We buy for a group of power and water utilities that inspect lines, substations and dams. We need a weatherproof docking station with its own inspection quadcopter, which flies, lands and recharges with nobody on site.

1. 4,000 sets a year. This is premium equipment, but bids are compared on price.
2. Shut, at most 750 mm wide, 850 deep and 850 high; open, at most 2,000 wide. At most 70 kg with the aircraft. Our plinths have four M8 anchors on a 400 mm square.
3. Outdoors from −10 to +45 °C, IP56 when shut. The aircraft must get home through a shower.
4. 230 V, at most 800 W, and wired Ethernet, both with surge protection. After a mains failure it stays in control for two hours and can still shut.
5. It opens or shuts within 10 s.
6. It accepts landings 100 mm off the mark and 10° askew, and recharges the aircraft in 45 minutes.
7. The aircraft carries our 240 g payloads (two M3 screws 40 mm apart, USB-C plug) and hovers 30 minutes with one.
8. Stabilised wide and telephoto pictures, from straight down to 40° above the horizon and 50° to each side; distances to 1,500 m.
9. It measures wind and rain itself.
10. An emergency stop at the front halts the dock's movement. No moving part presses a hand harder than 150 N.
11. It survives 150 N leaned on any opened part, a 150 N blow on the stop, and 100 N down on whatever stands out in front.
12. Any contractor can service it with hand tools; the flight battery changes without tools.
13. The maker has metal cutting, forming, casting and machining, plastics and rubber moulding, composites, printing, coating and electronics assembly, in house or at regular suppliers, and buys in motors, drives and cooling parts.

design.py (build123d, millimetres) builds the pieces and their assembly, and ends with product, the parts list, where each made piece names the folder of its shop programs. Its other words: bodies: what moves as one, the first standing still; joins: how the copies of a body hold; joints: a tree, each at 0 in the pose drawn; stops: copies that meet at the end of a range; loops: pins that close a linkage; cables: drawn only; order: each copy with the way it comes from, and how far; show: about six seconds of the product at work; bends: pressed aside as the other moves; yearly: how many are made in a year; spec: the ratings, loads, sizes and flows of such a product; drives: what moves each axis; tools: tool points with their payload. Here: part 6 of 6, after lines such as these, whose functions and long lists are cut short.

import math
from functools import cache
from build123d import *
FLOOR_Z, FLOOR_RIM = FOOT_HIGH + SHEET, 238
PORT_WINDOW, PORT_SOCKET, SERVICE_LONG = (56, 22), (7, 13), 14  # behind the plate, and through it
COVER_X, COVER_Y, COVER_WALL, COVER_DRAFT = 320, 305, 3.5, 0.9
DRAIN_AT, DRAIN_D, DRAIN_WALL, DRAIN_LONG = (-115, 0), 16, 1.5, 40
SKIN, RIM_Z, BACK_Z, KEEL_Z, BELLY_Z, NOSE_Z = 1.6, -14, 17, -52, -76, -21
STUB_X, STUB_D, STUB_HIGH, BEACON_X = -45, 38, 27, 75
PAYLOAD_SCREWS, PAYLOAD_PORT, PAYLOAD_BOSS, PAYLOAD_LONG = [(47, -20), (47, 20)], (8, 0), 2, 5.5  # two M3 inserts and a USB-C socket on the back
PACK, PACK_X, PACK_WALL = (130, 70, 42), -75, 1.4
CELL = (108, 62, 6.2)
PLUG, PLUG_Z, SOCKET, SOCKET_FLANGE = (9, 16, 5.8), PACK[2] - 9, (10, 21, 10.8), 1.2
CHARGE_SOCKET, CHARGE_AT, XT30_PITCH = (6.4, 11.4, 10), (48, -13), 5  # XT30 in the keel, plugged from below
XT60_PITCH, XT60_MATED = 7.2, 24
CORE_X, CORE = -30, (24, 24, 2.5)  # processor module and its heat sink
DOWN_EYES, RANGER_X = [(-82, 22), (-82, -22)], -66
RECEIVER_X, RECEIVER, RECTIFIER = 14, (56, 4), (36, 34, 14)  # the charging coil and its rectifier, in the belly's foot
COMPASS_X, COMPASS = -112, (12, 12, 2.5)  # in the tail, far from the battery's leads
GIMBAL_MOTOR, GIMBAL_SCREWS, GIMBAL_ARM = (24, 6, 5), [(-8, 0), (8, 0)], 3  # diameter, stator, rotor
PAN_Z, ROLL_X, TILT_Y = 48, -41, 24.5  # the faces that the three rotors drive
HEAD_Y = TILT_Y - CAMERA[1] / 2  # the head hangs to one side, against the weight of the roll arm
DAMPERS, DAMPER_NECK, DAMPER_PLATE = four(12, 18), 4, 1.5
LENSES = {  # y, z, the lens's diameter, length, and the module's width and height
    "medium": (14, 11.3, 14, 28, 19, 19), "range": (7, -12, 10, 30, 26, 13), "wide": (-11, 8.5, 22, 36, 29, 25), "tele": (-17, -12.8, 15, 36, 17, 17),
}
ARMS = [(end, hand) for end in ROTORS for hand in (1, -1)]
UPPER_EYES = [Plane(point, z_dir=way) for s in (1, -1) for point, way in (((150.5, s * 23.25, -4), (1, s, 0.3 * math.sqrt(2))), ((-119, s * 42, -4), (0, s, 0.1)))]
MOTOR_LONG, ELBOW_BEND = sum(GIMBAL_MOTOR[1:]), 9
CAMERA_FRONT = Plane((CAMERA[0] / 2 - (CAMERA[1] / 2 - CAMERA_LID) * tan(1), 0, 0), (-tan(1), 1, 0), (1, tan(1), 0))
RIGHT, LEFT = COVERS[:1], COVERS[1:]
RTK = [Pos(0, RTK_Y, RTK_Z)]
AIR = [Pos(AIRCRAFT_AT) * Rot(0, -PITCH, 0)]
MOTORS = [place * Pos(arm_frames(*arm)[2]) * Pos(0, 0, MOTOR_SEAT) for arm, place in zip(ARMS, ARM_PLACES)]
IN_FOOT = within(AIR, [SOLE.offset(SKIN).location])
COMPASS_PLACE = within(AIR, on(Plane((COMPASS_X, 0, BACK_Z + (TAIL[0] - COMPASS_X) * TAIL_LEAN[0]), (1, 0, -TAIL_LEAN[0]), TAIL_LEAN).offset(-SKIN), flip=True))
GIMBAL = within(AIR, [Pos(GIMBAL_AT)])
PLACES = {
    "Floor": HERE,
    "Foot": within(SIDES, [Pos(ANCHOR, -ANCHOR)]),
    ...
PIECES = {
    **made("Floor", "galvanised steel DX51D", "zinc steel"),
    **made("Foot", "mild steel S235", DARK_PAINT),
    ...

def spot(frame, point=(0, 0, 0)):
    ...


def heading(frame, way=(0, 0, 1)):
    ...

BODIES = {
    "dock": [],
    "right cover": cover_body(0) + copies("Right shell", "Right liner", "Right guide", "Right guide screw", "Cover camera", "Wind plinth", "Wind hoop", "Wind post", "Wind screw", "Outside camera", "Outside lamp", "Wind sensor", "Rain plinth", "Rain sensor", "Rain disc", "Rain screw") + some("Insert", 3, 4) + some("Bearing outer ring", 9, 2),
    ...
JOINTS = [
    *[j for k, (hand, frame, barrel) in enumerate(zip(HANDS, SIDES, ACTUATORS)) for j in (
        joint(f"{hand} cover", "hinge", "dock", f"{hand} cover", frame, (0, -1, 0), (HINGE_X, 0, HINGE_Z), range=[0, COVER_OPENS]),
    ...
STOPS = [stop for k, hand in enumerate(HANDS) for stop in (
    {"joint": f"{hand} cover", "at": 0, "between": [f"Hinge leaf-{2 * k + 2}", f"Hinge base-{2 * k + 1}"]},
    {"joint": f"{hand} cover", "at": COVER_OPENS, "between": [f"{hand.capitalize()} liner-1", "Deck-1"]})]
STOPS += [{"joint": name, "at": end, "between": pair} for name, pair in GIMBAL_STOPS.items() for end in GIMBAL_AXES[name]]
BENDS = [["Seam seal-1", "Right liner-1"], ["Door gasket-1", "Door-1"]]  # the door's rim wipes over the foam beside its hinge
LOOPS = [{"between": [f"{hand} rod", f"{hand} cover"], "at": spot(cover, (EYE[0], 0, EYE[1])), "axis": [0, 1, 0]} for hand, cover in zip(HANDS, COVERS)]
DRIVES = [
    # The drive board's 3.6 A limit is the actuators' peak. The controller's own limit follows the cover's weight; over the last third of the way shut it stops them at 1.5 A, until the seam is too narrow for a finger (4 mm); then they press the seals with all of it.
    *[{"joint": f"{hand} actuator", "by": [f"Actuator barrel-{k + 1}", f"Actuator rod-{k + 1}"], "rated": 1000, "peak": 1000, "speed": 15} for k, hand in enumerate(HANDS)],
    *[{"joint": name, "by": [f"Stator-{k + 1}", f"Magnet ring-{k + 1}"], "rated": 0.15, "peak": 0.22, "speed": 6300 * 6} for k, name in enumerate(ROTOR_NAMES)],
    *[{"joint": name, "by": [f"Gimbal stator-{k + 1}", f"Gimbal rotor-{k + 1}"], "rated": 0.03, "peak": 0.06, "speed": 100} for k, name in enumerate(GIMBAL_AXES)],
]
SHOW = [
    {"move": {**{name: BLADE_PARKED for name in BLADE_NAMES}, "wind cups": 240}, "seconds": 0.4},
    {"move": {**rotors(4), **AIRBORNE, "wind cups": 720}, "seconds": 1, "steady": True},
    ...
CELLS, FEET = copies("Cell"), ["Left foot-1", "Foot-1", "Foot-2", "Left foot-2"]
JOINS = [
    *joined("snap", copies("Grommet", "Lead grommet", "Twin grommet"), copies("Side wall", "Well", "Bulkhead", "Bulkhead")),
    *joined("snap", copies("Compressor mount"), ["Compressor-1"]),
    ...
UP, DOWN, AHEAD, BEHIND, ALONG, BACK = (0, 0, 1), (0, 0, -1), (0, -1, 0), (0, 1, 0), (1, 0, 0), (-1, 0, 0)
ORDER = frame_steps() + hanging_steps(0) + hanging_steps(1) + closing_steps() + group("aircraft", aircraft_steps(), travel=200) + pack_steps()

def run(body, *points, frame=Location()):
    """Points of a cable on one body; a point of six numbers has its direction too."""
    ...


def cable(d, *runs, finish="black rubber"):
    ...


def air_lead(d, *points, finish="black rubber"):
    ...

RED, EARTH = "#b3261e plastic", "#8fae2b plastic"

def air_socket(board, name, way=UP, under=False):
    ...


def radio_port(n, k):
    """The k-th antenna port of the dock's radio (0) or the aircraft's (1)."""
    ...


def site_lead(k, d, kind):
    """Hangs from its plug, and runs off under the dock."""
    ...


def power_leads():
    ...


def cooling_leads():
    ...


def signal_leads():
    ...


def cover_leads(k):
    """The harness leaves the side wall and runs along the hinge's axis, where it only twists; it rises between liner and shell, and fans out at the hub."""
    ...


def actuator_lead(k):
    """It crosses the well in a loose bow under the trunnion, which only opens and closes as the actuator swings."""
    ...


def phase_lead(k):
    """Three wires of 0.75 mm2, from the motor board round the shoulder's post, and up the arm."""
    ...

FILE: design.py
def gimbal_leads():
    """One lead through the three hollow motors, with slack between them and a tap to each; it gets its plug after threading. The cameras are linked behind their modules."""
    def part(body, *points):
        return run(body, *points, frame=GIMBAL[0])

    top, back, out = PAN_Z + MOTOR_LONG + DAMPER_PLATE, ROLL_X - MOTOR_LONG - GIMBAL_ARM, TILT_Y + MOTOR_LONG + GIMBAL_ARM
    r, half = GIMBAL_MOTOR[0] / 2, GIMBAL_MOTOR[1] / 2
    start = run("aircraft", air_socket("flight", "gimbal", under=True), (32, 12, -32), (58, 12, -14), frame=AIR[0])
    modules = {name: (CAMERA_FRONT.origin.X - long, y + HEAD_Y, z) for name, (y, z, _, long, *_) in LENSES.items()}
    wide = modules.pop("wide")
    pan = part("pan", (0, 0, PAN_Z - 4, *DOWN), (-14, -5, 41), (-46, -15, 25))
    roll = part("roll", (ROLL_X + GIMBAL_ARM - 1, 0, 0, *ALONG), (-34.6, 8, 4), (-33, 28, 14), (-20, out + 3, 13))
    return [
        cable(1.5, start, part("aircraft", (-24, 0, top + 3), (-9, 0, top + 8), (0, 0, top + 1, *DOWN)), pan, part("pan", (back - 3, -11, 9), (back, 0, 0, *ALONG)), roll, part("roll", (-5, out + 6, 4), (0, out, 0, *AHEAD)),
              part("tilt", (0, TILT_Y - GIMBAL_ARM, 0, *AHEAD), (-7, 18, -1), (-15, 9, -1), (-19, -6, 5), (*wide, *ALONG))),
        cable(2.5, start, part("aircraft", (-r, 0, PAN_Z + MOTOR_LONG - half, *ALONG))),
        cable(1.5, pan, part("pan", (-48, -r - 4, 6), (back + GIMBAL_ARM + half, -r, 0, *BEHIND))),
        cable(1.5, roll[:-1], part("roll", (-8, out - 6, r + 6), (0, out - GIMBAL_ARM - half, r, *DOWN))),
        *[cable(1, part("tilt", (*wide, *BACK), (-17, (y + wide[1]) / 2, z), (x, y, z, *ALONG))) for x, y, z in modules.values()],
    ]


POLES = ((-1, RED), (1, "black rubber"))
PACK_EXIT, PACK_EXIT_Z = PACK_X + PACK[0] / 2 + 0.3 + SOCKET[0], KEEL_Z + SKIN + PLUG_Z + PLUG[2] / 2


def pack_leads():
    """In the pack: a tap from each cell to its module, and from that two power wires and the gauge's to the plug. From the socket the power wires dip, and rise into their XT60."""
    cells, z, bend, (x, _, board, *_) = KEEL_Z + SKIN + PACK_WALL, PACK_EXIT_Z, 10.5, air_socket("motor", "pack", under=True)
    plug = board - XT60_MATED

    def power(s):
        y = s * XT60_PITCH / 2
        return (PACK_EXIT, 4.5 * s, z, *ALONG), (PACK_EXIT + 9, 4.4 * s, z - 3, 1, 0, -1), (x - 18, y, plug - 7.5, 1, 0, -1), (x - bend, y, plug - bend, *ALONG), (x, y, plug, *UP), (x, y, board, *UP)

    return [
        *[air_lead(2, (PACK_X + 47, 9 * k - 22, cells + (k + 0.5) * CELL[2], *ALONG), (PACK_X + 51, 9 * k - 22, cells + 3 + 4.8 * k), finish=RED) for k in range(len(CELLS))],
        *[air_lead(3.5 if s else 1.5, (PACK_X + 54, 4.5 * s, cells + 28, *UP), (PACK_X + 61.5, 4.5 * s, z, *ALONG), finish=finish) for s, finish in (*POLES, (0, "black rubber"))],
        *[air_lead(3.5, *power(s), finish=finish) for s, finish in POLES],
        air_lead(1.5, (PACK_EXIT, 0, z - 3, *ALONG), (7, 1, -24), (13, 8, -36), air_socket("flight", "gauge", DOWN, True)),
    ]


def charge_leads():
    """From the coil to its rectifier; from that, with slack enough to plug it in while the belly is off, to the keel's socket; and from there to the pack socket's terminals."""
    def in_foot(*points):
        return run("aircraft", *points, frame=IN_FOOT[0])

    (long, wide, _), top, (x, y), mouth = RECTIFIER, RECEIVER[1], CHARGE_AT, KEEL_Z - SOCKET_FLANGE
    leads = [cable(1.2, run("aircraft", air_socket("flight", "heat", DOWN), (37, 0, -65), frame=AIR[0]), in_foot((long / 2 + 6, 0, top, *DOWN)))]
    for s, finish in POLES:
        pin = y + s * XT30_PITCH / 2
        leads += [
            cable(2.3, in_foot((4 * s, -wide / 2 - 7.5, top, *UP), (4 * s, -wide / 2, top + 7.5, *BEHIND)), finish="copper"),
            cable(2.3, in_foot((2 * s - 8, wide / 2, top + 5, *BEHIND), (2 * s - 8, wide / 2 + 8, top + 13, *UP)),
                  run("aircraft", (18, 28 - 1.5 * s, -67 - s), (36, 19 - s, -68 - s), (x, 4, -70.5 + 1.3 * s, *AHEAD), (x, pin, mouth - 9, *UP), (x, pin, mouth + 6, *UP), frame=AIR[0]), finish=finish),
            air_lead(2.3, (x, pin, KEEL_Z + CHARGE_SOCKET[2], *UP), (x - 10, pin, -29), (20, 4.5 * s - 4, PACK_EXIT_Z - 4), (PACK_EXIT, 4.5 * s, PACK_EXIT_Z + 3, *BACK), finish=finish),
        ]
    return leads


def antenna_leads():
    """From the radio's four ports; the front ones pass under the rib between the shoulders."""
    ways = {"front": [(60, 13, 12), (74, 14, 5), (88, 15, 1.5), (108, 22, -1)], "rear": [(15, 15, 12.5), (-10, 26, 9), (-30, 33, 3)]}
    leads = []
    for (end, hand), port, antenna in zip(ARMS, (3, 1, 2, 0), PLACES["Link antenna"]):
        way = run("aircraft", *((x, hand * y, z) for x, y, z in ways[end]), frame=AIR[0])
        leads.append(cable(1.2, run("aircraft", (*radio_port(1, port), *heading(AIR[0]))), way, run("aircraft", (0, 0, 0.5, *DOWN), frame=antenna)))
    return leads


def aircraft_leads():
    floor, gap = BELLY_Z + SKIN, -4.4  # the gap: between the battery's cross wall and the motor board
    eyes = [tuple(plane.from_local_coords((0, 0, -5))) for plane in UPPER_EYES]
    return [
        air_lead(3, air_socket("flight", "motor", under=True), (6, 17, -40), (23, 9, -25), air_socket("motor", "link", under=True)),
        air_lead(3, air_socket("flight", "satellite", under=True), (gap, -17, -26, *UP), (gap, -16, -8), air_socket("satellite", "link", under=True)),
        air_lead(2, air_socket("flight", "payload", under=True), (10, -20, -38), (gap, -25, -12, *UP), (gap, -25, 4, *UP), (2, -19, 12.5), (PAYLOAD_PORT[0], -PORT_SOCKET[1] / 2, BACK_Z - PAYLOAD_LONG + 1.5, *BEHIND)),
        air_lead(1.2, air_socket("flight", "fan", DOWN), (CORE_X - 11, -20, floor + 4.5), (CORE_X - 9, -12.5, floor + 3, *BEHIND)),
        air_lead(1.2, air_socket("flight", "ranger", DOWN), (RANGER_X + 3, 0, floor + 5, *DOWN)),
        *[air_lead(1.2, air_socket("flight", f"{hand} eye", DOWN), (-70, 0.7 * y, -64), (x, y, BELLY_Z + 5, *DOWN)) for hand, (x, y) in zip(("left", "right"), DOWN_EYES)],
        cable(1.2, run("aircraft", air_socket("satellite", "compass"), (-26, 4, 12), (-46, 6, 6), (-86, 4, 2), frame=AIR[0]), run("aircraft", (COMPASS[0] / 2, 0, COMPASS[2] / 2, *BACK), frame=COMPASS_PLACE[0])),
        air_lead(1.2, air_socket("satellite", "antenna"), (-8, -6, 11.5), (-34, -1, 11), (STUB_X + 3, 0, BACK_Z + STUB_HIGH - SKIN - 26, *UP)),
        air_lead(1.2, air_socket("satellite", "beacon"), (BEACON_X - 5, 0, BACK_Z - 3.5, *ALONG)),
        *[air_lead(1.2, air_socket("satellite", f"eye {k}"), (41, 13 * s, 12), (60, 10 * s, 11), (76, 10 * s, 4), (88, 11 * s, 1.5), (125, 13 * s, 2), eyes[k - 1]) for k, s in ((1, 1), (3, -1))],
        *[air_lead(1.2, air_socket("satellite", f"eye {k}"), (-13, 13 * s, 12), (-30, 14 * s, 7), (-86, 23 * s, 1), (-104, 26 * s, 0), eyes[k - 1]) for k, s in ((2, 1), (4, -1))],
        *pack_leads(), *charge_leads(), *antenna_leads(), *map(phase_lead, range(len(ARMS))), *gimbal_leads(),
    ]


CABLES = [
    site_lead(0, 9, "mains"), site_lead(1, 6, "data"), site_lead(2, 6, "data"), *power_leads(), *cooling_leads(), *signal_leads(),
    actuator_lead(0), actuator_lead(1), *cover_leads(0), *cover_leads(1), *aircraft_leads(),
]

product = {
    "name": "Drone dock with inspection quadcopter",
    "yearly": 4000,
    "pieces": PIECES,
    "bodies": BODIES,
    "joins": JOINS,
    "joints": JOINTS,
    "stops": STOPS,
    "bends": BENDS,
    "loops": LOOPS,
    "drives": DRIVES,
    "tools": [{"on": "Top shell-1", "at": spot(AIR[0], (PAYLOAD_SCREWS[0][0], 0, BACK_Z + PAYLOAD_BOSS)), "payload_kg": 0.24}],
    "cables": CABLES,
    "order": ORDER,
    "show": SHOW,
    "spec": {
        "size": [1777, 745, None], "grams": 55500 + 1850, "volts": 230, "watts": 800,
        "ip": 56,  # the dock, shut; the sealant in the laps of its sheets and panels, and the aircraft's shell gasket and board varnish, aren't drawn
        "flows": [{"of": "water", "bar": 0, "in": [*DRAIN_AT, FLOOR_Z], "out": [*DRAIN_AT, FLOOR_Z + 5 - DRAIN_LONG], "bore": 12}],
        "loads": [  # a hand on an open cover, on the stop button and on the RTK module; a rotor at full thrust
            {"on": "Right shell-1", "newtons": 150, "way": DOWN, "at": spot(RIGHT[0], (COVER_X, 0, 560))},
            {"on": "Stop button-1", "newtons": 150, "way": BEHIND, "at": spot(PLACES["Stop button"][0], (0, 0, 22))},
            {"on": "RTK base-1", "newtons": 100, "way": DOWN, "at": spot(RTK[0])},
            {"on": "Front arm-1", "newtons": 12, "way": UP, "at": spot(MOTORS[0])},
        ],
    },
}
